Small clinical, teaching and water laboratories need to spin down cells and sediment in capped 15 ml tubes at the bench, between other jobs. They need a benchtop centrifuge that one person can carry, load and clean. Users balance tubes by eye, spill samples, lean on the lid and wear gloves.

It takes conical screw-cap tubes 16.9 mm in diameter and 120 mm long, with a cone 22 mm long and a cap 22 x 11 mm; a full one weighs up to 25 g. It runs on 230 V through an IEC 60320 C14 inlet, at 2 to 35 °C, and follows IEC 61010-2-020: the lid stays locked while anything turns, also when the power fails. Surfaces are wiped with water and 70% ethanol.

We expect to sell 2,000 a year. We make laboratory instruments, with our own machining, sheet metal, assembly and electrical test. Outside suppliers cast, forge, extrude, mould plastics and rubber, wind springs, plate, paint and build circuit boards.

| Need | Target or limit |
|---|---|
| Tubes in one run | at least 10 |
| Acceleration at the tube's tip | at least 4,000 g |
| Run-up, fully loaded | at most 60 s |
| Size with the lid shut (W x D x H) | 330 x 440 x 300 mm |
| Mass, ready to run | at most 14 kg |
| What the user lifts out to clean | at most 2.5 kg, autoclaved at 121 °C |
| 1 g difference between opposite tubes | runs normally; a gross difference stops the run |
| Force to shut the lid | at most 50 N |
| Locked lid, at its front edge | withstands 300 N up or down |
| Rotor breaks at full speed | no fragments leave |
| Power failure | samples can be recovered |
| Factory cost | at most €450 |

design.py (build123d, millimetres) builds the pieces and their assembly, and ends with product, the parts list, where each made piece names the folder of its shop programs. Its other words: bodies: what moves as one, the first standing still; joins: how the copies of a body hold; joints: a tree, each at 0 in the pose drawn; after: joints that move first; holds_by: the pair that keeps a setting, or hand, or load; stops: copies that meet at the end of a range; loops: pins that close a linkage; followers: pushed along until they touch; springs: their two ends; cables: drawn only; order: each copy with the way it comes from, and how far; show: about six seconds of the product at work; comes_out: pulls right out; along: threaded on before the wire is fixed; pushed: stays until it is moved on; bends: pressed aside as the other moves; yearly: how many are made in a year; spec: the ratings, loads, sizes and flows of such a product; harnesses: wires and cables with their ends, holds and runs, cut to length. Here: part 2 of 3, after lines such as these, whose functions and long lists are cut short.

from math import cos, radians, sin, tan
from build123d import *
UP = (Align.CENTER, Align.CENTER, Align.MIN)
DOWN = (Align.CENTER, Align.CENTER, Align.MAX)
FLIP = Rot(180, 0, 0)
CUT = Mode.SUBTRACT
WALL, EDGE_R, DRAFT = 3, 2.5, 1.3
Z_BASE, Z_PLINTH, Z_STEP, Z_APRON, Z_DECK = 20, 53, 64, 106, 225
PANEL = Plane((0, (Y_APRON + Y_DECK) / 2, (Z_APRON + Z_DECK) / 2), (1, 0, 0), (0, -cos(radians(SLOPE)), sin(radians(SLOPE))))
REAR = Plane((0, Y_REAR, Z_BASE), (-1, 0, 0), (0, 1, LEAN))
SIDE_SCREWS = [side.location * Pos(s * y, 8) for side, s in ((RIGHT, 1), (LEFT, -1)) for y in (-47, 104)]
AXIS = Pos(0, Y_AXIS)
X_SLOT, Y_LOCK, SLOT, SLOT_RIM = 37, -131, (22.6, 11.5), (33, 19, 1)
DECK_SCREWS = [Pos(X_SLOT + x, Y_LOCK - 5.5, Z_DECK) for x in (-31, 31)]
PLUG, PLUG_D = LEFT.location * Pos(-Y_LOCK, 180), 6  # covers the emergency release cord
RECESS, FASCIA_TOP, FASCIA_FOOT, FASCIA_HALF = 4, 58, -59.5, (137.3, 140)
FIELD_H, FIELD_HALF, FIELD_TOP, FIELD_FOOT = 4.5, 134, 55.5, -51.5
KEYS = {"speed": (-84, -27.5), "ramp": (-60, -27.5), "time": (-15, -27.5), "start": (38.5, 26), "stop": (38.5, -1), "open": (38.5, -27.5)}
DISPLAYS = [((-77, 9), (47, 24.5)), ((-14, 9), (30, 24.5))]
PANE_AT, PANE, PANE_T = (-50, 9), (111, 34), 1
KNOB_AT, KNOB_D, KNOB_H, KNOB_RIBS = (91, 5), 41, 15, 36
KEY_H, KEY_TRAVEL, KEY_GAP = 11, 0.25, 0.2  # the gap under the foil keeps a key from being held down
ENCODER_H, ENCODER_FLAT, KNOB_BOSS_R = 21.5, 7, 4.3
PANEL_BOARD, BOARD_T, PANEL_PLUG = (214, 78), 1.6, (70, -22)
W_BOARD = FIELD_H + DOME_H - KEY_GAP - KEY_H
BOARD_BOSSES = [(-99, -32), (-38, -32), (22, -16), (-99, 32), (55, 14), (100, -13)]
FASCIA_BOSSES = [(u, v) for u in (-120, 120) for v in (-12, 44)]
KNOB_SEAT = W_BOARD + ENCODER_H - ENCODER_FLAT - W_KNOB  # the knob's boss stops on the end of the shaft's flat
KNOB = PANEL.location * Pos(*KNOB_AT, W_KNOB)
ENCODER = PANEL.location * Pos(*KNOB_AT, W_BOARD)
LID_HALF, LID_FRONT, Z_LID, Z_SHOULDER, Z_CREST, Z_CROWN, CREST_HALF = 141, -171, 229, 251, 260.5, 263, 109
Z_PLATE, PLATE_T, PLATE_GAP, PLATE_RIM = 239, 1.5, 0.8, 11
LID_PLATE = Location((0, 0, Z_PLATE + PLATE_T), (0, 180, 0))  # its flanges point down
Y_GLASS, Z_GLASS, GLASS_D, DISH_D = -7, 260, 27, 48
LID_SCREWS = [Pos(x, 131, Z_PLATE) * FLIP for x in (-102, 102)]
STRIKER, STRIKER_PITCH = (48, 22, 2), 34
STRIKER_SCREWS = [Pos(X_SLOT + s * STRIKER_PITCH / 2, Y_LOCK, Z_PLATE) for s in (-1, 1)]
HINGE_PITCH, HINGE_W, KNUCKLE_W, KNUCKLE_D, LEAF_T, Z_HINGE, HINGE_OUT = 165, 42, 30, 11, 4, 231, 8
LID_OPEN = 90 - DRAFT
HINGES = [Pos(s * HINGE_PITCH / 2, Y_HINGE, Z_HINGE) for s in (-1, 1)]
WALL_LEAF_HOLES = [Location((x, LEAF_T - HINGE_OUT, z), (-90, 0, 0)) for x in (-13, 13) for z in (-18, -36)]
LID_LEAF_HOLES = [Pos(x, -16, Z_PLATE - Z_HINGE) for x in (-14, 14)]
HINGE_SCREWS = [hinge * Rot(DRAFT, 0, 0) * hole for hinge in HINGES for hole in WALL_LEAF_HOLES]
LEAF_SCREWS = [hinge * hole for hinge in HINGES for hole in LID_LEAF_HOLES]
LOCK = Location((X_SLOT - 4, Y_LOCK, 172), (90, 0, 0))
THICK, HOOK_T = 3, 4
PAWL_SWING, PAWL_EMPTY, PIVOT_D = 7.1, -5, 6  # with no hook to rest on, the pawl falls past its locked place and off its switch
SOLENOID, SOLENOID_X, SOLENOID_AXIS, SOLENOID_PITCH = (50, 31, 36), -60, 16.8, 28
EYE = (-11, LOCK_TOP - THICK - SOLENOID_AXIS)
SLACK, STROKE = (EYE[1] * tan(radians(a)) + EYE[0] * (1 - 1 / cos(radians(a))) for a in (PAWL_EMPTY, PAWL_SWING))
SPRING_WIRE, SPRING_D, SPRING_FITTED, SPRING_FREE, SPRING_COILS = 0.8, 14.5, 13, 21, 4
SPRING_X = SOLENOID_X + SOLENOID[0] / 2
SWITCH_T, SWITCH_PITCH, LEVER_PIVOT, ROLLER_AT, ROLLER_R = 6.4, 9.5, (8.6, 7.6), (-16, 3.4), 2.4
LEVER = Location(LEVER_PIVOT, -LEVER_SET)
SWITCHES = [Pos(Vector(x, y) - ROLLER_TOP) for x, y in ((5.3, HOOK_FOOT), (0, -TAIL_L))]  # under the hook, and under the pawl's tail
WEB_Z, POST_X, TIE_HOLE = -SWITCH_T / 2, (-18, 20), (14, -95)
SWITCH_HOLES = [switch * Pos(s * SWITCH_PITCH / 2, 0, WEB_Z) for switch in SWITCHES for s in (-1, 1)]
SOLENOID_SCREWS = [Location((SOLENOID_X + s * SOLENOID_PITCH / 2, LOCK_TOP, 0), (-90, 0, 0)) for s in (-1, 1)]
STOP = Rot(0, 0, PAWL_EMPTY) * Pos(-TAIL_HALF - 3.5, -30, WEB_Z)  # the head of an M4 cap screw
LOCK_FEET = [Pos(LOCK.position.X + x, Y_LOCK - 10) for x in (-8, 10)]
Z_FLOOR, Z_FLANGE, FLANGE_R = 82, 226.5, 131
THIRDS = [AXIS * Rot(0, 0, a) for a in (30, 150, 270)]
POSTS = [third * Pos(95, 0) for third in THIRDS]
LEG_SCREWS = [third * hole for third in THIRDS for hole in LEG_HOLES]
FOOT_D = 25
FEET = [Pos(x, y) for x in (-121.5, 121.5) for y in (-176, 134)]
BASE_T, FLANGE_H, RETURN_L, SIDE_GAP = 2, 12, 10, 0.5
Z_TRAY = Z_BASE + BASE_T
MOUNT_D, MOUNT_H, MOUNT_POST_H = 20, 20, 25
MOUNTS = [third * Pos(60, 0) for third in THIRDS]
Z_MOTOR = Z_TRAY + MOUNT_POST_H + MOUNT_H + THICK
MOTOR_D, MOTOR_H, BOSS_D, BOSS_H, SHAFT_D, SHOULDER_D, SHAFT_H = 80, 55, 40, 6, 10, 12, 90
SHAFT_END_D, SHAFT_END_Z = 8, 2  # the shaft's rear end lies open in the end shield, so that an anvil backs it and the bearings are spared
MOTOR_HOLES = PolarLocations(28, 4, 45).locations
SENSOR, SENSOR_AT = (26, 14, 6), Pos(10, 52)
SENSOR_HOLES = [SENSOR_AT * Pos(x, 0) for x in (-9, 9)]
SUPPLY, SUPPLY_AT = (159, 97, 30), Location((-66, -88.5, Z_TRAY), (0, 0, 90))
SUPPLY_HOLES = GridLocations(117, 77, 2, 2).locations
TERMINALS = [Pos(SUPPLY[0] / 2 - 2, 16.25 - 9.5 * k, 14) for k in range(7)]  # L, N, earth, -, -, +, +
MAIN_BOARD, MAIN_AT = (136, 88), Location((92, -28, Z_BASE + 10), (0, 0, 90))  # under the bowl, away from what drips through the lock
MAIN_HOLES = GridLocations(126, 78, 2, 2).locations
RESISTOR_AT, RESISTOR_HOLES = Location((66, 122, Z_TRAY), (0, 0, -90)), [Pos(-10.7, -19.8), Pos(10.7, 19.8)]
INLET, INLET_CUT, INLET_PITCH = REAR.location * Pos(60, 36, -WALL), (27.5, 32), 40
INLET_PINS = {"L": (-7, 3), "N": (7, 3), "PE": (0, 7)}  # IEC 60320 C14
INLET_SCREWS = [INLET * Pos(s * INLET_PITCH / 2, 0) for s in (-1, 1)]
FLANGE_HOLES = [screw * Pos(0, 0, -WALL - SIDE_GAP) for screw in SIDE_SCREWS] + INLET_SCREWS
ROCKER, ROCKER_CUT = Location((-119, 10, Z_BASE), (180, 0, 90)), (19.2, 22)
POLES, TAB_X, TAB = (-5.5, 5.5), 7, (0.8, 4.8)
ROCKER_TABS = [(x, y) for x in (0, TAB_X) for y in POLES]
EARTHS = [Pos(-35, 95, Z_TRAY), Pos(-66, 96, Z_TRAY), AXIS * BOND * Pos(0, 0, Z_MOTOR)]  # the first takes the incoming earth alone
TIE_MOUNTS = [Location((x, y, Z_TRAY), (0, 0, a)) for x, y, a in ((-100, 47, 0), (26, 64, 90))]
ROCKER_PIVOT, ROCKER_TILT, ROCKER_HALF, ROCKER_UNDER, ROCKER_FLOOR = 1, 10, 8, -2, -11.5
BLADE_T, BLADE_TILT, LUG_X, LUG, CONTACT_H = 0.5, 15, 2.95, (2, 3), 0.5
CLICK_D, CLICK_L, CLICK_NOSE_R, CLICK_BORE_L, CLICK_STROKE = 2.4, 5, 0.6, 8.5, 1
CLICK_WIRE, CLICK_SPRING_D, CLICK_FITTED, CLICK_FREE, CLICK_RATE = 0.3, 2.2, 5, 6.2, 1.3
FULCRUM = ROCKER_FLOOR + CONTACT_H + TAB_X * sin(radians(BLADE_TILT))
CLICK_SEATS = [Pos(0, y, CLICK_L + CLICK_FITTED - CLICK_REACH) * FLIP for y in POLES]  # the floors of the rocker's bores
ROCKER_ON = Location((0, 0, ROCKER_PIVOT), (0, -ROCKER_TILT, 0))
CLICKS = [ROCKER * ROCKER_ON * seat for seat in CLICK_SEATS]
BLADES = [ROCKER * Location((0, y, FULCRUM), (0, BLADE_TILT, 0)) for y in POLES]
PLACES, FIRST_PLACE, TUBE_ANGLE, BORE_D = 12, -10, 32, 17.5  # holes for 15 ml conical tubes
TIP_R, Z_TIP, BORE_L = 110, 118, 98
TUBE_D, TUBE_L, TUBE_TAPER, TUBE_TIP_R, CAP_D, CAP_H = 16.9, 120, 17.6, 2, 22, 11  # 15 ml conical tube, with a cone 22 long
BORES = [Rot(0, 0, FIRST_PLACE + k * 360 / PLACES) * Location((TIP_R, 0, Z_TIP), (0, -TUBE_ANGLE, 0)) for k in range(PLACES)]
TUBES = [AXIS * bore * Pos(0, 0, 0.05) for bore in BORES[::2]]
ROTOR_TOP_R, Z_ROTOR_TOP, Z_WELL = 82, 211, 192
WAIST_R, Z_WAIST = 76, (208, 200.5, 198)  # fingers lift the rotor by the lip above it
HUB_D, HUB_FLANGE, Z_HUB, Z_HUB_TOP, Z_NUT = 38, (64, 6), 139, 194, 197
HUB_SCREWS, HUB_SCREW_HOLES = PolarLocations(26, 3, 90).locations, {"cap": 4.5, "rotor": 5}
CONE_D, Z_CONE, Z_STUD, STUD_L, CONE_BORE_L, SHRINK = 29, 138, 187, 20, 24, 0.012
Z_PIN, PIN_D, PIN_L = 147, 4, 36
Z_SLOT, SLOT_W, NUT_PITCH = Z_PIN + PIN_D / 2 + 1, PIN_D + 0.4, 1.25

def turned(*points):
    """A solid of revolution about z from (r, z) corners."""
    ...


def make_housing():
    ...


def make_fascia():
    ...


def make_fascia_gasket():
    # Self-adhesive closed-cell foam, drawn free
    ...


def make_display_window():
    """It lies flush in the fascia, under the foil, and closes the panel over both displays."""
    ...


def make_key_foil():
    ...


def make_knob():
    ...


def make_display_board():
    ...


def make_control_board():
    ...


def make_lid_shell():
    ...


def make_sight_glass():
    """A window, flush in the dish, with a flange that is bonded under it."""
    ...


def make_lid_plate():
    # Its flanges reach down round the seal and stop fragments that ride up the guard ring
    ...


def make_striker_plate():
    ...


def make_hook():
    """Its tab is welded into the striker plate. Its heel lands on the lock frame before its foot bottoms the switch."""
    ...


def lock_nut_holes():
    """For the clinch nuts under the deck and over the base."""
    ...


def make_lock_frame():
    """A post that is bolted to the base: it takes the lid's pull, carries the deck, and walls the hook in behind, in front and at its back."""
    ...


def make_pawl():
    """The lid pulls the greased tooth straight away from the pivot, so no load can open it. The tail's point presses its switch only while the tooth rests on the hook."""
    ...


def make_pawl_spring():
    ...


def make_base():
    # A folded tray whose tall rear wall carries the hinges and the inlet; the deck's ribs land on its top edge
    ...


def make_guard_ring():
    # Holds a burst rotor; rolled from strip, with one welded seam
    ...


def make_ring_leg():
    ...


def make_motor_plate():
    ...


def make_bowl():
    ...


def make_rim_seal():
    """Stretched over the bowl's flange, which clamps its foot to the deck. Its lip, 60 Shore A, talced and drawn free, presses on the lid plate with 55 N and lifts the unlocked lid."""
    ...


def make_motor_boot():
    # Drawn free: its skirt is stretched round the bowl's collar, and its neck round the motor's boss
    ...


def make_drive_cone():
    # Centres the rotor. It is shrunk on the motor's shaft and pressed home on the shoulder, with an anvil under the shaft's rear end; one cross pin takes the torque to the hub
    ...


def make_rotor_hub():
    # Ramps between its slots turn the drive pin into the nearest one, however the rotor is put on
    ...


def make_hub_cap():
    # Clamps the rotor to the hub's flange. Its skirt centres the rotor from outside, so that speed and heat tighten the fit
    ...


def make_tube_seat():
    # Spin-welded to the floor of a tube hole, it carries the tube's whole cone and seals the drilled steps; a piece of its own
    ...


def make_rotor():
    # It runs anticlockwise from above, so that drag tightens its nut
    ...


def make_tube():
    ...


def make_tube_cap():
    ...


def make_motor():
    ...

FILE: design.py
def make_motor_shaft():
    r, shoulder = (SHAFT_D + SHRINK) / 2, Z_CONE - Z_MOTOR
    with BuildPart() as shaft:
        add(turned((0, SHAFT_END_Z), (SHAFT_END_D / 2, SHAFT_END_Z), (SHAFT_END_D / 2, 10), (SHOULDER_D / 2, 10), (SHOULDER_D / 2, shoulder), (r, shoulder), (r, SHAFT_H - 0.5), (r - 0.5, SHAFT_H), (0, SHAFT_H)))
        with Locations(Location((0, 0, Z_PIN - Z_MOTOR), (0, 90, 0))):
            Cylinder(PIN_D / 2, SHAFT_D + 2, mode=CUT)
    return shaft.part


def make_mount_plate():
    r, top = MOUNT_D / 2 - 0.3, MOUNT_H
    return turned((3, top), (r, top), (r, top - 2), (4.7, top - 2), (4.7, top - 7), (0, top - 7), (0, top - 6), (3, top - 6))


def make_mount_stud():
    return turned((0, 2), (MOUNT_D / 2 - 0.3, 2), (MOUNT_D / 2 - 0.3, 0), (3, 0), (3, -17.3), (2.3, -18), (0, -18))


def make_mount_rubber():
    return turned((0, 2), (MOUNT_D / 2, 2), (MOUNT_D / 2, MOUNT_H - 2), (4.7, MOUNT_H - 2), (4.7, MOUNT_H - 7), (0, MOUNT_H - 7))


def make_foot():
    return turned((0, 0), (FOOT_D / 2 - 1.5, 0), (FOOT_D / 2, 1.5), (FOOT_D / 2, Z_BASE), (10, Z_BASE), (10, Z_BASE - 2), (0, Z_BASE - 2))


def make_foot_stud():
    return turned((0, -2), (10, -2), (10, 0), (3, 0), (3, 8), (0, 8))


def make_bowl_post():
    with BuildPart() as post:
        with BuildSketch():
            RegularPolygon(3.5, 6, major_radius=False)
        extrude(amount=Z_FLOOR - Z_TRAY)
        with Locations(Pos(), Pos(0, 0, Z_FLOOR - Z_TRAY)):
            Cylinder(2, 20, mode=CUT)
    return post.part


def make_wall_leaf():
    """Two knuckles, the pin, and a block that the lid leaf's heel meets."""
    r = KNUCKLE_D / 2
    with BuildPart() as leaf:
        with BuildSketch(Plane.YZ):
            Circle(r)
            Polygon((-HINGE_OUT, -12), (0, -12), (0, 0), (-r, 0), (-HINGE_OUT, -r), align=None)
        extrude(amount=KNUCKLE_W / 2, both=True)
        with Locations((0, 0, -r - 0.3)):
            Box(KNUCKLE_W - 14, 20, 20, align=UP, mode=CUT)
        Cylinder(2.5, KNUCKLE_W, rotation=(0, 90, 0))
        with BuildSketch(Plane.XZ.offset(HINGE_OUT)), Locations((0, -26)):
            RectangleRounded(HINGE_W - 2, 34, 3)
        extrude(amount=-LEAF_T)
        with Locations(WALL_LEAF_HOLES):
            Hole(2.25, LEAF_T)
    return leaf.part


def make_lid_leaf():
    r, top = KNUCKLE_D / 2, Z_PLATE - Z_HINGE
    with BuildPart() as leaf:
        with BuildSketch(Plane.YZ):
            Circle(r)
            Polygon((-r, 0), (r + 3, 0), (r + 3, 2.5), (-2, top), (-10, top), (-10, top - LEAF_T), align=None)
            Circle(2.52, mode=CUT)
        extrude(amount=KNUCKLE_W / 2 - 7.1, both=True)
        with BuildSketch(Plane.XY.offset(top)), Locations((0, -15)):
            RectangleRounded(HINGE_W, 16, 3)
        extrude(amount=-LEAF_T)
        with Locations(LID_LEAF_HOLES):
            Hole(2.25, LEAF_T)
    return leaf.part


def make_solenoid():
    """About its plunger's axis, from the middle of its frame."""
    length, high, wide = SOLENOID
    with BuildPart() as solenoid:
        with Locations((0, SOLENOID_AXIS - high / 2)):
            Box(length, high, wide)
            with Locations((0, -2)):
                Box(length - 4, high - 2, wide, mode=CUT)
        Cylinder(12.5, length, rotation=(0, 90, 0))
        Cylinder(2.1, length, rotation=(0, 90, 0), mode=CUT)
        with Locations(Location((-10, 0, 0), (0, 90, 0))):
            Cylinder(6.1, length, align=UP, mode=CUT)
        with Locations([Location((s * SOLENOID_PITCH / 2, SOLENOID_AXIS, 0), (-90, 0, 0)) for s in (-1, 1)]):
            Hole(2, 2.5)
    return solenoid.part


def make_plunger():
    """Drawn out: a fork for the pawl, a seat for the spring, and a tail with an eye for the release cord."""
    seat, eye = SPRING_X + SPRING_FITTED - SOLENOID_X, EYE[0] - SOLENOID_X
    with BuildPart() as plunger:
        add(turned((0, -37), (2, -37), (2, STROKE - 10), (6, STROKE - 10), (6, seat), (8, seat), (8, seat + 1), (6, seat + 1), (6, eye + 4.5), (0, eye + 4.5)), rotation=(0, 90, 0))
        with Locations((eye, 0)):
            Box(18, 14, THICK + 0.6, mode=CUT)
            Cylinder(2, 14, mode=CUT)
        with Locations((-34, 0)):
            Cylinder(0.75, 6, mode=CUT)
    return plunger.part


def make_pivot_screw():
    with BuildPart() as screw:
        add(turned((0, -10), (2, -10), (2, 0), (PIVOT_D / 2 - 0.03, 0), (PIVOT_D / 2 - 0.03, 5), (5, 5), (5, 9.5), (0, 9.5)))
        with BuildSketch(Plane.XY.offset(9.5)):
            RegularPolygon(1.5, 6, major_radius=False)
        extrude(amount=-2.5, mode=CUT)
    return screw.part


def make_lock_switch():
    with BuildPart() as case:
        with Locations((0, 2.2)):
            Box(19.8, 10.2, SWITCH_T)
        with GridLocations(SWITCH_PITCH, 0, 2, 1):
            Hole(1.17)
        with Locations(LEVER_PIVOT):
            Cylinder(0.62, 3.8, mode=CUT)
    return case.part


def make_switch_lever():
    with BuildPart() as lever:
        Cylinder(0.6, 3.6)
        Box(-ROLLER_AT[0], 0.3, 3.6, align=(Align.MAX, Align.CENTER, Align.CENTER))
        with Locations(ROLLER_AT):
            Cylinder(ROLLER_R, 3.2)
            with Locations((0.5, 0)):
                Box(2, ROLLER_AT[1], 3.6, align=(Align.CENTER, Align.MAX, Align.CENTER))
    return LEVER * lever.part


def make_release_plug():
    r = PLUG_D / 2 - 0.05
    with BuildPart() as plug:
        add(turned((0, 0.8), (r + 0.5, 0.8), (r + 1.2, 0), (r, 0), (r, -WALL), (r + 0.35, -WALL - 0.4), (r - 0.6, -8), (r - 1, -8), (r - 1, -0.5), (0, -0.5)))
        with Locations((0, 0, -0.5)):
            Box(PLUG_D + 2, 1.2, 8, align=DOWN, mode=CUT)
    return plug.part


def make_key_switch():
    with BuildPart() as body:
        Box(6, 6, 3.5, align=UP)
        with Locations((0, 0, 2.5 - KEY_TRAVEL)):
            Cylinder(1.8, 2, align=UP, mode=CUT)
    return body.part


def make_key_stem():
    return turned((0, 2.5), (1.75, 2.5), (1.5, KEY_H), (0, KEY_H))


def make_encoder():
    with BuildPart() as body:
        Box(12, 12, 6.5, align=UP)
        Cylinder(3.5, 11.5, align=UP)
        with Locations((0, 0, 6.5)):
            Cylinder(3.03, 6, align=UP, mode=CUT)
    return body.part


def make_encoder_shaft():
    with BuildPart() as shaft:
        add(turned((0, 6.5), (3, 6.5), (3, ENCODER_H - 0.3), (2.7, ENCODER_H), (0, ENCODER_H)))
        with Locations((0, 4.5, ENCODER_H)):
            Box(6, 6, ENCODER_FLAT, align=DOWN, mode=CUT)
    return shaft.part


def make_knob_ring():
    """A split ring, sprung open over the knob's boss."""
    with BuildPart() as clip:
        add(ring(2 * KNOB_BOSS_R, 2 * KNOB_BOSS_R + 0.8, 4))
        with Locations((0, KNOB_BOSS_R)):
            Box(1, 2, 4, align=UP, mode=CUT)
    return clip.part


def display(wide, high):
    """Glass on a backlight, 0.3 behind the display window."""
    with BuildPart() as module:
        Box(wide + 4, high + 6, 6.5, align=UP)
        Box(wide + 2, high + 2, FIELD_H - PANE_T - 0.3 - W_BOARD, align=UP)
    return module.part


def make_speed_display():
    return display(*DISPLAYS[0][1])


def make_time_display():
    return display(*DISPLAYS[1][1])


def make_power_supply():
    length, wide, high = SUPPLY
    with BuildPart() as supply:
        Box(length, wide, 4, align=UP)
        with Locations((-8.5, 0)):
            Box(length - 17, wide, high, align=UP)
            with Locations((0, 0, high)), GridLocations(8, 0, 16, 1):
                Box(3, wide - 20, 2, mode=CUT)
        with Locations(TERMINALS[3] * Pos(-7.5, 0, 11)):
            Box(15, 68, 22, align=DOWN)
        with Locations([terminal * Pos(-7, 0, 11) for terminal in TERMINALS]):
            Hole(3.3, 6)
        with Locations(SUPPLY_HOLES):
            Cylinder(1.5, 3, align=UP, mode=CUT)
    return supply.part


def make_inlet():
    """IEC 60320 C14, with a fuse drawer."""
    with BuildPart() as inlet:
        with BuildSketch():
            RectangleRounded(31, 36, 2)
            SlotCenterToCenter(INLET_PITCH, 10)
        extrude(amount=3)
        with BuildSketch():
            RectangleRounded(INLET_CUT[0] - 0.4, INLET_CUT[1] - 0.4, 2.3)
        extrude(amount=-24)
        with BuildSketch(Plane.XY.offset(3)):
            Polygon((-12.3, -3.3), (12.3, -3.3), (12.3, 8.3), (7.3, 13.3), (-7.3, 13.3), (-12.3, 8.3), align=None)
        extrude(amount=-16.5, mode=CUT)
        for name, (x, y) in INLET_PINS.items():
            with Locations((x, y, -14)):
                Box(2, 4, 15.5 if name == "PE" else 12.5, align=UP)
                Box(0.8, 4.8, 18, align=DOWN)
        with Locations((0, -10.2, 3)):
            Box(24, 8, 1)
        with Locations((0, 0, 3)), GridLocations(INLET_PITCH, 0, 2, 1):
            CounterSinkHole(1.7, 3.4, 3, 90)
    return inlet.part


def make_mains_switch():
    (length, wide), half = ROCKER_CUT, TAB[0] / 2
    stop = (ROCKER_ON * Pos(-ROCKER_HALF, 0, ROCKER_UNDER)).position.Z
    with BuildPart() as switch:
        Box(21, 24, 2, align=UP)
        Box(length - 0.3, wide - 0.3, 12.5, align=DOWN)
        with BuildSketch(Plane.XZ):
            Polygon((length / 2 - 0.2, -BASE_T), (length / 2 + 0.5, -BASE_T - 0.3), (length / 2 - 0.2, -8), align=None)
            mirror(about=Plane.YZ)
        extrude(amount=4.8, both=True)
        with Locations((0, 0, ROCKER_FLOOR)):
            Box(length - 2.3, wide - 1.7, 15, align=UP, mode=CUT)
        with Locations(Location((0, 0, ROCKER_PIVOT), (90, 0, 0))):
            Cylinder(0.65, wide - 0.8, mode=CUT)
        with Locations([(x, y, -12.5) for x, y in ROCKER_TABS]):
            Box(*TAB, 7.5, align=DOWN)
        with Locations((0, 0, ROCKER_FLOOR)):
            Box(length - 2, 1.5, stop - ROCKER_FLOOR, align=UP)  # the wall between the poles stops the rocker both ways
        with Locations([(0, y, ROCKER_FLOOR) for y in POLES]):
            with GridLocations(2 * TAB_X, 0, 2, 1):  # the contact on the outer tab, and a dead rest opposite
                Cylinder(1.2, CONTACT_H, align=UP)
            with GridLocations(0, TAB[1] - TAB[0], 1, 2):  # the middle tab ends in a knife edge between two horns
                Box(TAB[0], TAB[0], FULCRUM + 2 * BLADE_T - ROCKER_FLOOR, align=UP)
        with BuildSketch(*[Plane.XZ.offset(y) for y in POLES]):
            Polygon((-half, ROCKER_FLOOR), (half, ROCKER_FLOOR), (half, FULCRUM - half), (0, FULCRUM), (-half, FULCRUM - half), align=None)
        extrude(amount=TAB[1] / 2, both=True)
    return switch.part


def make_rocker():
    with BuildPart() as rocker:
        with BuildSketch(Plane.XZ):
            Polygon((0, 1.3), (-7.8, 2.7), (-ROCKER_HALF, ROCKER_UNDER), (ROCKER_HALF, ROCKER_UNDER), (7.8, 2.7), align=None)
        extrude(amount=ROCKER_CUT[1] / 2 - 1, both=True)
        Cylinder(0.6, ROCKER_CUT[1] - 0.9, rotation=(90, 0, 0))
        with Locations(CLICK_SEATS):
            Cylinder(CLICK_D / 2 + 0.8, CLICK_BORE_L, align=UP)
            Cylinder(CLICK_D / 2 + 0.05, CLICK_BORE_L, align=UP, mode=CUT)
    return rocker.part


def make_rocker_plunger():
    r, nose = CLICK_D / 2, CLICK_L - CLICK_NOSE_R
    with BuildPart() as plunger:
        with BuildSketch(Plane.XZ):
            with BuildLine():
                Polyline((0, CLICK_L), (0, 0), (r, 0), (r, nose - r), (CLICK_NOSE_R, nose))
                RadiusArc((CLICK_NOSE_R, nose), (0, CLICK_L), -CLICK_NOSE_R)
            make_face()
        revolve(axis=Axis.Z)
    return plunger.part


def make_rocker_spring():
    return ring(CLICK_SPRING_D - 2 * CLICK_WIRE, CLICK_SPRING_D, CLICK_FITTED)


def make_contact_blade():
    """Its notches take the fulcrum's horns. The rocker's stem swings between its lugs, and forces it over if the contact sticks."""
    with BuildPart() as blade:
        Box(2 * TAB_X, TAB[1], BLADE_T, align=UP)
        with GridLocations(0, TAB[1], 1, 2):
            Box(TAB[0] + 0.4, 2 * TAB[0] + 0.2, BLADE_T, align=UP, mode=CUT)
        with GridLocations(2 * LUG_X + BLADE_T, 0, 2, 1):
            Box(BLADE_T, *LUG, align=UP)
    return blade.part


def make_brake_resistor():
    with BuildPart() as resistor:
        Box(29, 50, 2.5, align=UP)
        Box(15, 50, 16, align=UP)
        with Locations(Location((0, 0, 8), (90, 0, 0))):
            Cylinder(1.2, 70)
        with Locations(RESISTOR_HOLES):
            Hole(1.6)
    return resistor.part


def make_tie_mount():
    with BuildPart() as mount:
        Box(19, 19, 1.6, align=UP)
        Box(5, 9, 4.6, align=UP)
        with Locations((0, 0, 1.6)):
            Box(5, 5, 1.8, align=UP, mode=CUT)
    return mount.part


def make_imbalance_sensor():
    with BuildPart() as sensor:
        with Locations(SENSOR_AT):
            Box(*SENSOR, align=UP)
        with Locations(SENSOR_HOLES):
            Hole(1.7)
    return sensor.part


# ---------------------------------------------------------------- standard fasteners

def recess(d, socket):
    """A hexagon socket, or a cross."""
    with BuildSketch() as drive:
        if socket:
            RegularPolygon(0.31 * d, 6, major_radius=False)
        else:
            Rectangle(0.9 * d, 0.2 * d)
            Rectangle(0.2 * d, 0.9 * d)
    return drive.sketch


def screw(d, length, head_d, head_h, socket=True, tapping=False, cap=False):
    """Button, pan or cap head; the origin is under the head."""
    tip = 0.8 * d if tapping else 0.1 * d
    side, crown = (0.9, 0.45) if cap else (0.3, 0.3)
    with BuildPart() as body:
        add(turned((0, -length), (d * (0.1 if tapping else 0.4), -length), (d / 2, tip - length), (d / 2, 0), (head_d / 2, 0), (head_d / 2, side * head_h), (crown * head_d, head_h), (0, head_h)))
        with BuildSketch(Plane.XY.offset(head_h)):
            add(recess(d, socket))
        extrude(amount=-0.6 * head_h, mode=CUT)
    return body.part


def button(d, length):
    return screw(d, length, *{4: (7.6, 2.2), 5: (9.5, 2.75), 6: (10.5, 3.3)}[d])


def pan(d, length):
    return screw(d, length, *{2: (4, 1.6), 3: (5.6, 2.4)}[d], socket=False)


def tapping(d, length):
    return screw(d, length, 5.5, 2.4, socket=False, tapping=True)


def countersunk(d, length, socket=True):
    """ISO 10642, or with a cross ISO 7046."""
    r = (1.12 if socket else 1.05) * d
    with BuildPart() as body:
        add(turned((0, -length), (0.4 * d, -length), (d / 2, 0.1 * d - length), (d / 2, d / 2 - r), (r, 0), (0, 0)))
        with BuildSketch():
            add(recess(d, socket))
        extrude(amount=-0.4 * d, mode=CUT)
    return body.part


def ring(bore, outside, high):
    return turned((bore / 2, 0), (outside / 2, 0), (outside / 2, high), (bore / 2, high))


def clinch(d, shank, outside, high):
    return turned((d / 2, -0.9), (shank / 2, -0.9), (shank / 2, 0), (outside / 2, 0), (outside / 2, high), (d / 2, high))


def spring_pin(length):
    r = PIN_D / 2
    with BuildPart() as pin:
        add(turned((r - 0.8, 0), (r - 0.4, 0), (r, 0.75), (r, length - 0.75), (r - 0.4, length), (r - 0.8, length)))
        with Locations((r, 0)):
            Box(PIN_D, 0.5, length, align=UP, mode=CUT)
    return pin.part


def nut(d, flats, high, collar=None):
    with BuildPart() as body:
        with BuildSketch():
            RegularPolygon(flats / 2, 6, major_radius=False)
        extrude(amount=high)
        if collar:
            Cylinder(*collar, align=UP)
        Hole(d / 2)
    return body.part


def lock_nut():
    """M4, with a nylon insert."""
    return nut(4, 7, 3.2, (3.3, 5))


def lift(places, z):
    return [Pos(0, 0, z - at.position.Z) * at for at in places]


def under(places):
    """Screws that go up through the base's floor."""
    return [at * FLIP for at in lift(places, Z_BASE)]


def on_panel(spots, w):
    return [PANEL.location * Pos(u, v, w) for u, v in spots]


def copies(places, piece):
    return [at * piece for at in places]


SOLENOID_AT = LOCK * Pos(SOLENOID_X, EYE[1])
KEY_SPOTS = on_panel(KEYS.values(), W_BOARD)
MOTOR_AT = AXIS * Pos(0, 0, Z_MOTOR)
BUFFERS = lift(MOUNTS, Z_TRAY + MOUNT_POST_H)
MOUNT_SCREWS = under(MOUNTS) + lift(MOUNTS, Z_MOTOR)
EARTH_WASHER_T, RING_TERMINAL_T = 0.8, 0.8

if __name__ == "__main__":
    m3_clinch, m4_clinch = clinch(3, 4.2, 6.3, 1.5), clinch(4, 5.4, 7.9, 2)
    assembly = Compound(children=[
        Location() * make_base(),  # Base-1
        Location() * make_housing(),  # Housing-1
        *copies(FEET, make_foot()),  # Foot
        *copies(lift(FEET, Z_BASE), make_foot_stud()),  # Foot stud
        *copies(lift(FEET, Z_TRAY), clinch(6, 8.7, 11, 4)),  # Foot nut
        *copies([at * Pos(0, 0, -BASE_T) * FLIP for at in FLANGE_HOLES] + under([RESISTOR_AT * at for at in RESISTOR_HOLES]), m3_clinch),  # Base nut
        *copies(SIDE_SCREWS, countersunk(3, 8)),  # Side screw
        *copies([at * Pos(0, 0, -LEAF_T - WALL - BASE_T) * FLIP for at in HINGE_SCREWS], m4_clinch),  # Wall nut
        *copies([at * Pos(0, 0, -t) for at, t in zip(EARTHS, (BASE_T, BASE_T, THICK))], turned((0, 0), (2, 0), (2, 12), (0, 12))),  # Earth stud
        *copies(EARTHS, ring(4.3, 8, EARTH_WASHER_T)),  # Earth washer
        *copies([at * Pos(0, 0, EARTH_WASHER_T + RING_TERMINAL_T) for at in EARTHS], lock_nut()),  # Earth nut
        *copies(TIE_MOUNTS, make_tie_mount()),  # Tie mount
        INLET * make_inlet(),  # Mains inlet-1
        *copies([at * Pos(0, 0, 3) for at in INLET_SCREWS], countersunk(3, 8)),  # Inlet screw
        ROCKER * make_mains_switch(),  # Mains switch-1
        ROCKER * ROCKER_ON * make_rocker(),  # Mains rocker-1
        *copies(CLICKS, make_rocker_spring()),  # Rocker spring
        *copies([at * Pos(0, 0, CLICK_FITTED) for at in CLICKS], make_rocker_plunger()),  # Rocker plunger
        *copies(BLADES, make_contact_blade()),  # Contact blade
        SUPPLY_AT * make_power_supply(),  # Power supply-1
        *copies(under([SUPPLY_AT * at for at in SUPPLY_HOLES]), pan(3, 4)),  # Supply screw
        *copies(lift([MAIN_AT * at for at in MAIN_HOLES], Z_BASE), ring(3, 4.2, 10)),  # Standoff
        MAIN_AT * make_control_board(),  # Control board-1
        *copies([MAIN_AT * at * Pos(0, 0, BOARD_T) for at in MAIN_HOLES], pan(3, 6)),  # Board screw
        RESISTOR_AT * make_brake_resistor(),  # Brake resistor-1
        *copies([RESISTOR_AT * at * Pos(0, 0, 2.5) for at in RESISTOR_HOLES], pan(3, 6)),  # Resistor screw
        *copies(lift(MOUNTS, Z_TRAY), nut(6, 10, MOUNT_POST_H)),  # Mount post
        *copies(BUFFERS, make_mount_rubber()),  # Mount rubber
        *copies(BUFFERS, make_mount_plate()),  # Mount plate
        *copies(BUFFERS, make_mount_stud()),  # Mount stud
        *copies(MOUNT_SCREWS, ring(6.4, 11, 0.7)),  # Mount washer
        *copies([at * Pos(0, 0, 0.7) for at in MOUNT_SCREWS], button(6, 8)),  # Mount screw
        MOTOR_AT * Pos(0, 0, -THICK) * make_motor_plate(),  # Motor plate-1
        MOTOR_AT * make_motor(),  # Motor-1
        MOTOR_AT * make_motor_shaft(),  # Motor shaft-1
        *copies([MOTOR_AT * at * Pos(0, 0, -THICK) * FLIP for at in MOTOR_HOLES], button(5, 10)),  # Motor screw
        MOTOR_AT * make_imbalance_sensor(),  # Imbalance sensor-1
        *copies([MOTOR_AT * at * Pos(0, 0, SENSOR[2]) for at in SENSOR_HOLES], pan(3, 10)),  # Sensor screw
        AXIS * make_drive_cone(),  # Drive cone-1
        AXIS * Location((-PIN_L / 2, 0, Z_PIN), (0, 90, 0)) * spring_pin(PIN_L),  # Drive pin-1
        AXIS * make_guard_ring(),  # Guard ring-1
        *copies(lift(THIRDS, Z_TRAY), make_ring_leg()),  # Ring leg
        *copies(lift(LEG_SCREWS, Z_TRAY + THICK), m4_clinch),  # Leg nut
        *copies(under(LEG_SCREWS + LOCK_FEET), button(4, 8)),  # Leg screw
        *copies(lift(POSTS, Z_TRAY), make_bowl_post()),  # Bowl post
        *copies(under(POSTS) + lift(POSTS, Z_FLOOR + WALL + 0.8), button(4, 10)),  # Post screw
        *copies(lift(POSTS, Z_FLOOR + WALL), ring(4.3, 9, 0.8)),  # Sealing washer
        AXIS * make_bowl(),  # Bowl-1
        AXIS * make_motor_boot(),  # Motor boot-1
        AXIS * make_rim_seal(),  # Rim seal-1
        AXIS * make_rotor(),  # Rotor-1
        *copies([AXIS * bore for bore in BORES], make_tube_seat()),  # Tube seat
        AXIS * make_rotor_hub(),  # Rotor hub-1
        AXIS * make_hub_cap(),  # Hub cap-1
        *copies([AXIS * at * Pos(0, 0, Z_NUT) for at in HUB_SCREWS], button(4, 30)),  # Hub screw
        AXIS * Pos(0, 0, Z_NUT) * nut(8, 13, 12, (9, 3.5)),  # Rotor nut-1
        *copies(TUBES, make_tube()),  # Tube
        *copies(TUBES, make_tube_cap()),  # Tube cap
        PANEL.location * make_fascia(),  # Fascia-1
        PANEL.location * Pos(0, 0, -RECESS) * make_fascia_gasket(),  # Fascia gasket-1
        PANEL.location * Pos(*PANE_AT, FIELD_H - PANE_T) * make_display_window(),  # Display window-1
        *copies([at * FLIP for at in on_panel(FASCIA_BOSSES, -RECESS - WALL)], tapping(2.9, 9.5)),  # Fascia screw
        PANEL.location * Pos(0, 0, FIELD_H) * make_key_foil(),  # Key foil-1
        PANEL.location * Pos(0, 0, W_BOARD - BOARD_T) * make_display_board(),  # Display board-1
        *copies([at * FLIP for at in on_panel(BOARD_BOSSES, W_BOARD - BOARD_T)], tapping(2.9, 9.5)),  # Display screw
        PANEL.location * Pos(*DISPLAYS[0][0], W_BOARD) * make_speed_display(),  # Speed display-1
        PANEL.location * Pos(*DISPLAYS[1][0], W_BOARD) * make_time_display(),  # Time display-1
        *copies(KEY_SPOTS, make_key_switch()),  # Key switch
        *copies(KEY_SPOTS, make_key_stem()),  # Key stem
        ENCODER * make_encoder(),  # Encoder-1
        ENCODER * make_encoder_shaft(),  # Encoder shaft-1
        KNOB * make_knob(),  # Knob-1
        KNOB * Pos(0, 0, KNOB_SEAT) * make_knob_ring(),  # Knob ring-1
        LOCK * make_lock_frame(),  # Lock frame-1
        *copies([LOCK * at * Pos(0, 0, -THICK) * FLIP for at in lock_nut_holes()], m4_clinch),  # Frame nut
        *copies(DECK_SCREWS, countersunk(4, 8)),  # Deck screw
        LOCK * make_pawl(),  # Pawl-1
        LOCK * Pos(0, 0, WEB_Z) * make_pivot_screw(),  # Pivot screw-1
        LOCK * Pos(0, 0, WEB_Z) * ring(6.4, 12, 1.6),  # Pivot washer-1
        LOCK * Pos(0, 0, WEB_Z - THICK) * FLIP * lock_nut(),  # Pivot nut-1
        LOCK * STOP * screw(4, 6, 7, 4, cap=True),  # Stop screw-1
        SOLENOID_AT * make_solenoid(),  # Solenoid-1
        SOLENOID_AT * make_plunger(),  # Plunger-1
        LOCK * Pos(*EYE, -6) * spring_pin(12),  # Plunger pin-1
        LOCK * Location((SPRING_X, EYE[1], 0), (0, 90, 0)) * make_pawl_spring(),  # Pawl spring-1
        *copies([LOCK * at for at in SOLENOID_SCREWS], countersunk(4, 5, socket=False)),  # Solenoid screw
        *copies([LOCK * at for at in SWITCHES], make_lock_switch()),  # Lock switch
        *copies([LOCK * at for at in SWITCHES], make_switch_lever()),  # Switch lever
        *copies([LOCK * at * Pos(0, 0, SWITCH_T) for at in SWITCH_HOLES], pan(2, 10)),  # Switch screw
        PLUG * make_release_plug(),  # Release plug-1
        Location() * make_lid_shell(),  # Lid shell-1
        LID_PLATE * make_lid_plate(),  # Lid plate-1
        Pos(0, Y_GLASS, Z_GLASS - WALL) * make_sight_glass(),  # Sight glass-1
        *copies(LID_SCREWS, tapping(2.9, 9.5)),  # Lid screw
        *copies([at * Pos(0, 0, PLATE_T) for at in LEAF_SCREWS + STRIKER_SCREWS], m4_clinch),  # Lid nut
        Pos(X_SLOT, Y_LOCK, Z_PLATE - STRIKER[2]) * make_striker_plate(),  # Striker plate-1
        LOCK * make_hook(),  # Hook-1
        *copies([at * Pos(0, 0, -STRIKER[2]) * FLIP for at in STRIKER_SCREWS], ring(4.3, 9, 0.8)),  # Striker washer
        *copies([at * Pos(0, 0, -STRIKER[2] - 0.8) * FLIP for at in STRIKER_SCREWS], button(4, 8)),  # Striker screw
        *copies([at * Rot(DRAFT, 0, 0) for at in HINGES], make_wall_leaf()),  # Wall leaf
        *copies(HINGES, make_lid_leaf()),  # Lid leaf
        *copies(HINGE_SCREWS, button(4, 12)),  # Hinge screw
        *copies([at * Pos(0, 0, -LEAF_T) * FLIP for at in LEAF_SCREWS], button(4, 8)),  # Leaf screw
    ])


# ---------------------------------------------------------------- product

def xyz(place, *point):
    return [round(v, 3) for v in (place * Pos(*point)).position]


def way(place, *direction):
    return [round(v, 5) for v in (place * Pos(*direction)).position - place.position]


def named(name, last, first=1):
    return [f"{name}-{k}" for k in range(first, last + 1)]


def made(name, material, finish, **more):
    return {name: {"folder": name.lower().replace(" ", "_"), "material": material, "finish": finish, **more}}


def unit(sold_as, material, finish, grams, **more):
    return {"bought": sold_as, "material": material, "finish": finish, "grams": grams, **more}


def thread(d, place, length, male=False):
    """Coarse thread from a place along its z."""
    return {"male": male, "d": d, "pitch": {2: 0.4, 3: 0.5, 4: 0.7, 5: 0.8, 6: 1, 8: NUT_PITCH}[d], "from": xyz(place, 0, 0, 0), "to": xyz(place, 0, 0, length)}


def put(names, side=(0, 0, 1), travel=30, **more):
    return {"put": [names] if isinstance(names, str) else names, "from": list(side), "travel": travel, **more}


def group(name, *steps):
    return {"group": name, "steps": list(steps)}


def end(copy, by, place, out, **pins):
    """Wire ends at named points of a place."""
    middle = [sum(axis) / len(pins) for axis in zip(*pins.values())]
    return {"on": copy, "by": by, "at": xyz(place, *middle), "out": way(place, *out), "pins": {pin: xyz(place, *at) for pin, at in pins.items()}}


def plug(ref, **more):
    return {"board": "Control board-1", "ref": ref, **more}


def earth(k, *out):
    return {"on": f"Earth stud-{k}", "by": "ring M4", "at": xyz(EARTHS[k - 1], 0, 0, EARTH_WASHER_T), "out": list(out), "row": [0, 0, 1]}


def tie(k):
    return {"tie": f"Tie mount-{k}", "at": xyz(TIE_MOUNTS[k - 1], 0, 0, 7), "along": way(TIE_MOUNTS[k - 1], 0, -1, 0)}


def lead(copy, place, at, out, pitch, row=(1, 0, 0)):
    """A unit's own leads, side by side."""
    return {"on": copy, "by": "lead", "at": xyz(place, *at), "out": way(place, *out), "row": way(place, *row), "pitch": pitch}


def wires(start, finish, size, amps, nets, colours):
    """One wire for each net, pin 1 to pin 1 and so on."""
    return [[net, f"{start}.{k}", f"{finish}.{k}", f"{size} {colour}", amps] for k, (net, colour) in enumerate(zip(nets.split(), colours.split()), 1)]


BELOW, BACK, FRONT = (0, 0, -1), way(REAR.location, 0, 0, 1), way(LOCK, 0, 0, 1)

OUT, INSIDE = way(PANEL.location, 0, 0, 1), way(PANEL.location, 0, 0, -1)
UNLOCKED, OPENED = {"pawl": PAWL_SWING}, {"pawl": PAWL_SWING, "lid": LID_OPEN}
ROTOR_LIFT = 135
NUT_OFF = 360 * (Z_STUD + STUD_L - Z_NUT) / NUT_PITCH
GREY, ZINC, STEEL = "#c9c9cc plastic", "zinc steel", "mild steel S235"
MOTOR_NAME = "brushless DC motor 24 V 150 W, 6000 rpm, 0.3 N m at 9 A, 80 x 55, Hall sensors, ball bearings, shaft 10 n6 with shoulder and cross hole"
HINGE_NAME = "one-way torque hinge 42 wide, 2 N m closing, 0.4 N m opening, with a stop at 90 degrees"
SOLENOID_NAME = "pull solenoid 24 V 60 W at 10% duty, frame 50 x 36 x 31, 35 N at 4 mm, long forked plunger, without spring"
SWITCH_NAME = "sealed snap-action switch IP67, 19.8 x 10.2 x 6.4, 3 A, roller lever, moulded leads"
ROCKER_NAME = f"two-pole rocker switch, 250 V 6 A, 21 x 24, 3 N, with plunger springs of {CLICK_RATE} N/mm, free length {CLICK_FREE}"
CLICK_SPRINGS, CLICK_PAIRS = named("Rocker spring", 2), [[f"Rocker plunger-{k}", f"Contact blade-{k}"] for k in (1, 2)]
KEY_NAME = "tactile switch 6 x 6 x 11, surface mount, 1.6 N"
ENCODER_NAME = "board-mounted incremental encoder with 20 detents, shaft 6 x 15 with a flat"
MOUNT_NAME = "rubber buffer mount 20 x 20 M6, stud 18 mm and tapped hole"
FOOT_NAME = "cylindrical rubber foot 25 x 20, stud M6 x 8"
TUBE_NAME = "conical centrifuge tube 15 ml with screw cap"
STANDARD = {
    "CLINCH M6": ["Foot nut"], "CLINCH M4": ["Wall nut", "Lid nut", "Leg nut", "Frame nut"], "CLINCH M3": ["Base nut"], "STUD M4x12": ["Earth stud"], "STANDOFF M3x10": ["Standoff"],
    "ISO7089 M6": ["Pivot washer"], "ISO7089 M4": ["Striker washer"], "NYLON M4": ["Sealing washer"], "ISO10511 M4": ["Earth nut", "Pivot nut"],
    "ISO10642 M3x8": ["Side screw", "Inlet screw"], "ISO10642 M4x8": ["Deck screw"], "ISO4762 M4x6": ["Stop screw"],
    "ISO7045 M2x10": ["Switch screw"], "ISO7045 M3x4": ["Supply screw"], "ISO7045 M3x6": ["Board screw", "Resistor screw"], "ISO7045 M3x10": ["Sensor screw"],
    "ISO7380 M4x8": ["Leg screw", "Striker screw", "Leaf screw"], "ISO7380 M4x10": ["Post screw"], "ISO7380 M4x12": ["Hinge screw"], "ISO7380 M4x30": ["Hub screw"],
    "ISO7380 M5x10": ["Motor screw"], "ISO7380 M6x8": ["Mount screw"], "TAPPING 2.9x9.5": ["Fascia screw", "Display screw", "Lid screw"]}
FINISHES = {**dict.fromkeys(("Side screw", "Deck screw", "Hinge screw", "Leaf screw"), {"finish": "blackened steel"}),
            **dict.fromkeys(("Hub screw", "Post screw", "Striker screw", "Striker washer"), {"finish": "stainless steel", "material": "stainless steel 304"})}

INLET_TABS = {pin: (x, y, -26) for pin, (x, y) in INLET_PINS.items()}
CLAMPS = [tuple(terminal.position) for terminal in TERMINALS]
PANEL_LINK = "+5V GND SDA SCL KNOB_A KNOB_B"
MAINS, EARTH_WIRE = {"L": "0.75 mm2 brown", "N": "0.75 mm2 blue"}, "0.75 mm2 green-yellow"
HARNESSES = [
    {"name": "Mains", "after": "Bowl post-1",
     "ends": {"inlet": end("Mains inlet-1", "spade 4.8", INLET, (0, 0, -1), L=INLET_TABS["L"], N=INLET_TABS["N"]),
              "switch": end("Mains switch-1", "spade 4.8", ROCKER, (0, 0, -1), L=(*ROCKER_TABS[2], -14), N=(*ROCKER_TABS[3], -14))},
     "holds": {"tie": tie(1)}, "runs": [["inlet", 105, "tie", 75, "switch"]],
     "wires": [[pin, f"inlet.{pin}", f"switch.{pin}", wire, 1] for pin, wire in MAINS.items()]},
    {"name": "Switched mains", "after": "Bowl post-1",
     "ends": {"switch": end("Mains switch-1", "spade 4.8", ROCKER, (0, 0, -1), L=(*ROCKER_TABS[0], -14), N=(*ROCKER_TABS[1], -14)),
              "supply": end("Power supply-1", "ferrule", SUPPLY_AT, (1, 0, 0), L=CLAMPS[0], N=CLAMPS[1])},
     "runs": [["switch", 65, "supply"]], "wires": [[f"{pin}1", f"switch.{pin}", f"supply.{pin}", wire, 1] for pin, wire in MAINS.items()]},
    {"name": "Earth", "after": "Bowl post-1", "ends": {"inlet": end("Mains inlet-1", "spade 4.8", INLET, (0, 0, -1), PE=INLET_TABS["PE"]), "stud": earth(1, 0, 1, 0)},
     "runs": [["inlet", 70, "stud"]], "wires": [["PE", "inlet.PE", "stud.1", EARTH_WIRE, 0]]},
    {"name": "Bonds", "after": "Bowl post-1",
     "ends": {"stud": earth(2, 0, -1, 0), "supply": end("Power supply-1", "ferrule", SUPPLY_AT, (1, 0, 0), PE=CLAMPS[2]), "plate": earth(3, -1, 0, 0)},
     "runs": [["stud", 100, "supply"], ["stud", 85, "plate"]], "wires": [["PE", "stud.1", to, EARTH_WIRE, 0] for to in ("supply.PE", "plate.1")]},
    {"name": "24 V", "after": "Bowl post-1",
     "ends": {"supply": end("Power supply-1", "ferrule", SUPPLY_AT, (1, 0, 0), **{"1": CLAMPS[5], "2": CLAMPS[4]}), "board": plug("J1")},
     "runs": [["supply", 140, "board"]], "wires": wires("supply", "board", "AWG16", 6.5, "VIN GND", "red black")},
    {"name": "Motor", "after": "Bowl post-1", "ends": {"motor": lead("Motor-1", MOTOR_AT, (2, -8, 0), BELOW, 2.6), "board": plug("J2")},
     "runs": [["motor", 85, "board"]], "wires": wires("motor", "board", "AWG16", 7.5, "U V W", "yellow green blue")},
    {"name": "Sensors", "after": "Bowl post-1",
     "ends": {"hall": lead("Motor-1", MOTOR_AT, (-4, 7, 0), BELOW, 1.2), "j3": plug("J3"), "j5": plug("J5"),
              "sensor": lead("Imbalance sensor-1", MOTOR_AT * SENSOR_AT, (-5, SENSOR[1] / 2, 3), (0, 1, 0), 1.2)},
     "holds": {"tie": tie(2)}, "runs": [["hall", 80, "tie", 90, "j3"], ["sensor", 75, "tie", 110, "j5"]],
     "wires": wires("hall", "j3", "AWG26", 0.02, "+5V GND HALL_U HALL_V HALL_W", "red black yellow green blue")
     + wires("sensor", "j5", "AWG26", 0.01, "+5V GND SHAKE", "red black white")},
    {"name": "Brake", "after": "Bowl post-1",
     "ends": {"near": end("Brake resistor-1", "solder", RESISTOR_AT, (0, 0, 1), A=(0, -32, 9.2)), "far": end("Brake resistor-1", "solder", RESISTOR_AT, (0, 0, 1), A=(0, 32, 9.2)),
              "board": plug("J6")},
     "runs": [["board", 140, "near"], ["board", 140, "far"]],
     "wires": [["+24V", "board.1", "near.A", "AWG22 silicone red", 2], ["BRAKE", "board.2", "far.A", "AWG22 silicone black", 2]]},
    {"name": "Lock", "after": "Plunger pin-1",
     "ends": {"coil": lead("Solenoid-1", SOLENOID_AT, (15, -12.5, 0), (0, -1, 0), 1.6), "board": plug("J4", after="@cover"),
              **{name: lead(f"Lock switch-{k}", LOCK * at, (6, -2.9, 0), (0, -1, 0), 1.6) for k, (name, at) in enumerate(zip(("hook", "pawl"), SWITCHES), 1)}},
     "holds": {"tie": {"tie": "Lock frame-1", "at": xyz(LOCK, TIE_HOLE[0] + 3, TIE_HOLE[1], 0), "along": [0, 0, -1]}},
     "runs": [["coil", 155, xyz(LOCK, -25, -60, 4), "tie"], ["hook", 115, xyz(LOCK, 23, -58, 2), "tie"], ["pawl", 32, "tie"], {"via": ["tie", 100, "board"], "cover": "spiral"}],
     "wires": [[net, f"board.{k}", to, f"AWG24 {colour}", amps] for k, (net, to, colour, amps) in enumerate((
         ("COIL", "coil.1", "black", 2.5), ("ARMED", "coil.2", "red", 2.5), ("+24V", "pawl.1", "orange", 0.05), ("PAWL", "pawl.2", "white", 0.05),
         ("PAWL", "hook.1", "grey", 0.05), ("LOCKED", "hook.2", "violet", 0.05)), 1)]},
    {"name": "Panel", "after": "Fascia screw-1", "ends": {"panel": {"board": "Display board-1", "ref": "J1"}, "board": plug("J7", after="@cover")},
     "runs": [{"via": ["panel", 185, "board"], "cover": "spiral"}],
     "wires": wires("panel", "board", "AWG26", 0.05, PANEL_LINK, "red black white yellow green blue")}]


def act(name, joint, grip, at, by, curve):
    return {"act": name, "joint": joint, "from": curve[0][0], "to": curve[-1][0], "grip": grip, "at": at, "hold": "Base-1", "by": by, "curve": curve, "source": "worked"}


TUBE_GRIP = xyz(TUBES[0], 0, CAP_D / 2, TUBE_L - CAP_H / 2)
HINGE_FRICTION = [["Wall leaf-1", "Lid leaf-1"], "friction packs of the bought torque hinges"]
ACTS = [
    act("switch on", "mains", "Mains rocker-1", xyz(ROCKER, -6.5, 0, 2.3), CLICK_SPRINGS + CLICK_PAIRS,
        [[-20, 0], [-19.5, 3], [-12, 2.9], [-10, 0.9], [-8, -0.9], [-0.5, -1.3], [0, 3]]),
    act("key press", "open key", "Key stem-6", xyz(KEY_SPOTS[5], 0, 0, KEY_H), ["dome of the bought switch", "embossed foil"], [[0, 1.3], [0.15, 3.5], [0.22, 2.9], [KEY_TRAVEL, 5]]),
    act("door", "lid", "Lid shell-1", [0, LID_FRONT + 1, Z_LID], HINGE_FRICTION, [[1, 10], [30, 8.7], [60, 5.7], [88, 2], [LID_OPEN, 25]]),
    act("lift", "rotor lift", "Rotor-1", xyz(AXIS, (ROTOR_TOP_R + WAIST_R) / 2, 0, sum(Z_WAIST[:2]) / 2), [], [[0, 19], [ROTOR_LIFT, 19]]),
    act("rotor fix", "rotor nut", "Rotor nut-1", xyz(AXIS, 0, 6.5, Z_NUT + 8), [["Rotor nut-1", "Hub cap-1"], "a 13 mm socket key"], [[NUT_OFF, 10], [30, 20], [0, 4000]]),
    act("tube from hole", "tube 1", "Tube cap-1", TUBE_GRIP, [["Tube-1", "Rotor-1"]], [[0, 0.25], [BORE_L + 2, 0.2]]),
    act("index the rotor", "spin", "Tube cap-1", TUBE_GRIP, ["grease and cogging of the motor"], [[0, 20], [3, 12], [360 / PLACES, 12]]),
    act("lid latch", "lid", "Lid shell-1", [0, LID_FRONT + 12, Z_CROWN], [["Rim seal-1", "Lid plate-1"], "Pawl spring-1", *HINGE_FRICTION], [[20, 5], [2, 5], [0.5, 17], [0, 32]]),
    act("knob detent", "knob", "Knob-1", xyz(KNOB, KNOB_D / 2, 0, KNOB_H / 2), ["detent spring of the bought encoder"], [[0, 0], [5, 12], [9, 0], [13, -6], [18, 0]])]

product = {
    "name": "Benchtop centrifuge",
    "yearly": 2000,
    "pieces": {
        **made("Housing", "ABS V0", GREY), **made("Lid shell", "ABS V0", GREY), **made("Fascia", "ABS V0", "#80808a plastic"),
        **made("Key foil", "PET", "#eef0f5 plastic", flexible=True), **made("Knob", "ABS", "#8c8e90 plastic"), **made("Sight glass", "PC", "clear"),
        **made("Bowl", "PC-ABS V0", "#dccdbd plastic"), **made("Rim seal", "rubber EPDM", "#b8b9c2 rubber"), **made("Motor boot", "rubber EPDM", "black rubber"),
        **made("Base", STEEL, "light grey paint"), **made("Lid plate", STEEL, "black paint"), **made("Guard ring", STEEL, ZINC), **made("Ring leg", STEEL, ZINC),
        **made("Motor plate", STEEL, ZINC), **made("Lock frame", STEEL, ZINC), **made("Pawl", STEEL, ZINC), **made("Pawl spring", "stainless steel 304", "stainless steel"),
        **made("Striker plate", "stainless steel 304", "stainless steel"), **made("Hook", "stainless steel 304", "stainless steel"),
        **made("Drive cone", "stainless steel 303", "stainless steel", threads=[thread(8, Pos(0, 0, Z_STUD + 2.5), STUD_L - 2.5, True)]),
        **made("Rotor hub", "aluminium 6061-T6", "aluminium"), **made("Hub cap", "aluminium 6061-T6", "aluminium"), **made("Rotor", "PP", "#aaa398 plastic"),
        **made("Tube seat", "PP", "#aaa398 plastic"), **made("Display window", "PC", "clear"), **made("Fascia gasket", "foam", "black foam"),
        **made("Control board", "FR4", "green"), **made("Display board", "FR4", "green"),
        **{name: {"bought": sold_as, **FINISHES.get(name, {})} for sold_as, names in STANDARD.items() for name in names},
        "Motor": unit(MOTOR_NAME, "aluminium", "black paint", 930, threads=[thread(5, hole, 9) for hole in MOTOR_HOLES]),
        "Motor shaft": unit(MOTOR_NAME, "steel", "steel", 65),
        "Mount rubber": unit(MOUNT_NAME, "rubber", "black rubber", 5),
        "Mount plate": unit(MOUNT_NAME, ZINC, ZINC, 6, threads=[thread(6, Pos(0, 0, MOUNT_H), -6)]),
        "Mount stud": unit(MOUNT_NAME, ZINC, ZINC, 8.6, threads=[thread(6, Pos(), -18, True)]),
        "Foot": unit(FOOT_NAME, "rubber", "black rubber", 11),
        "Foot stud": unit(FOOT_NAME, ZINC, ZINC, 7, threads=[thread(6, Pos(), 8, True)]),
        "Bowl post": unit("hexagon standoff M4 x 60, two tapped ends", ZINC, ZINC, 18, threads=[thread(4, Pos(0, 0, z), 10) for z in (0, Z_FLOOR - Z_TRAY - 10)]),
        "Mount post": unit("hexagon standoff M6 x 25, tapped through", ZINC, ZINC, 12, threads=[thread(6, Pos(), MOUNT_POST_H)]),
        "Wall leaf": unit(HINGE_NAME, "zinc die-cast", "black paint", 55),
        "Lid leaf": unit(HINGE_NAME, "zinc die-cast", "black paint", 30),
        "Solenoid": unit(SOLENOID_NAME, ZINC, ZINC, 190, threads=[thread(4, Location((s * SOLENOID_PITCH / 2, SOLENOID_AXIS, 0), (90, 0, 0)), 2.5) for s in (-1, 1)]),
        "Plunger": unit(SOLENOID_NAME, "nickel-plated steel", "steel", 50),
        "Pivot screw": unit("shoulder screw 6 x 5, M4 x 10, 12.9", "alloy steel", "blackened steel", 4, threads=[thread(4, Pos(), -10, True)]),
        "Solenoid screw": unit("countersunk screw ISO 7046 M4 x 5", ZINC, ZINC, 0.7, threads=[thread(4, Pos(0, 0, -2.2), -2.8, True)]),
        "Lock switch": unit(SWITCH_NAME, "pbt", "black plastic", 2.2),
        "Switch lever": unit(SWITCH_NAME, "stainless steel 301", "stainless steel", 0.3),
        **{name: unit(f"serrated lock washer DIN 6798 A, M{d}, external teeth", "spring steel", ZINC, grams) for name, d, grams in (("Earth washer", 4, 0.2), ("Mount washer", 6, 0.4))},
        "Knob ring": unit("split spring ring for push-on knobs, 8.2 x 4 x 0.4", "spring steel", "blackened steel", 0.3, flexible=True),
        "Tie mount": unit("self-adhesive cable tie mount 19 x 19", "pa66", "white plastic", 0.8),
        "Release plug": unit("hole plug 6 mm, flat head, for a 3 mm panel", "pa66", GREY, 0.2),
        "Key switch": unit(KEY_NAME, "pa66", "black plastic", 0.3),
        "Key stem": unit(KEY_NAME, "pa66", "black plastic", 0.1),
        "Encoder": unit(ENCODER_NAME, ZINC, ZINC, 4),
        "Encoder shaft": unit(ENCODER_NAME, "aluminium", "aluminium", 1.2),
        "Speed display": unit("segment LCD module 47 x 24.5, I2C, green backlight, 5 V 0.1 W", "glass", "#8ab820 plastic", 18),
        "Time display": unit("segment LCD module 30 x 24.5, I2C, green backlight, 5 V 0.1 W", "glass", "#8ab820 plastic", 12),
        "Power supply": unit("enclosed power supply 24 V 156 W, 6.5 A, 159 x 97 x 30", "aluminium", "aluminium", 480, threads=[thread(3, hole, 3) for hole in SUPPLY_HOLES]),
        "Mains inlet": unit("IEC 60320 C14 mains inlet, 250 V 10 A, fused, T 2 A", "pa6", "black plastic", 18),
        "Mains switch": unit(ROCKER_NAME, "pa66", "black plastic", 4.1),
        "Mains rocker": unit(ROCKER_NAME, "pa66", "black plastic", 1.6),
        "Rocker spring": unit(ROCKER_NAME, "stainless spring steel 301", "stainless steel", 0.03),
        "Rocker plunger": unit(ROCKER_NAME, "pa66", "white plastic", 0.02),
        "Contact blade": unit(ROCKER_NAME, "brass", "silver", 0.35),
        "Brake resistor": unit("aluminium-clad brake resistor 15 ohm 50 W", "aluminium", "brass", 32),
        "Imbalance sensor": unit("potted acceleration sensor 5 V, analogue, with leads", "pbt", "black plastic", 5),
        **{name: unit(f"slotted spring pin DIN 1481 4 x {length}, stainless", "stainless spring steel 301", "stainless steel", round(0.06 * length, 1))
           for name, length in (("Drive pin", PIN_L), ("Plunger pin", 12))},
        "Rotor nut": unit("collar nut DIN 6331 M8, stainless", "stainless steel 304", "stainless steel", 12, threads=[thread(8, Pos(), 12)]),
        "Tube": unit(TUBE_NAME, "PP", "clear", 20, prop=True),  # with 14 g of sample
        "Tube cap": unit(TUBE_NAME, "HDPE", "#9fd45c plastic", 1.7, prop=True)},
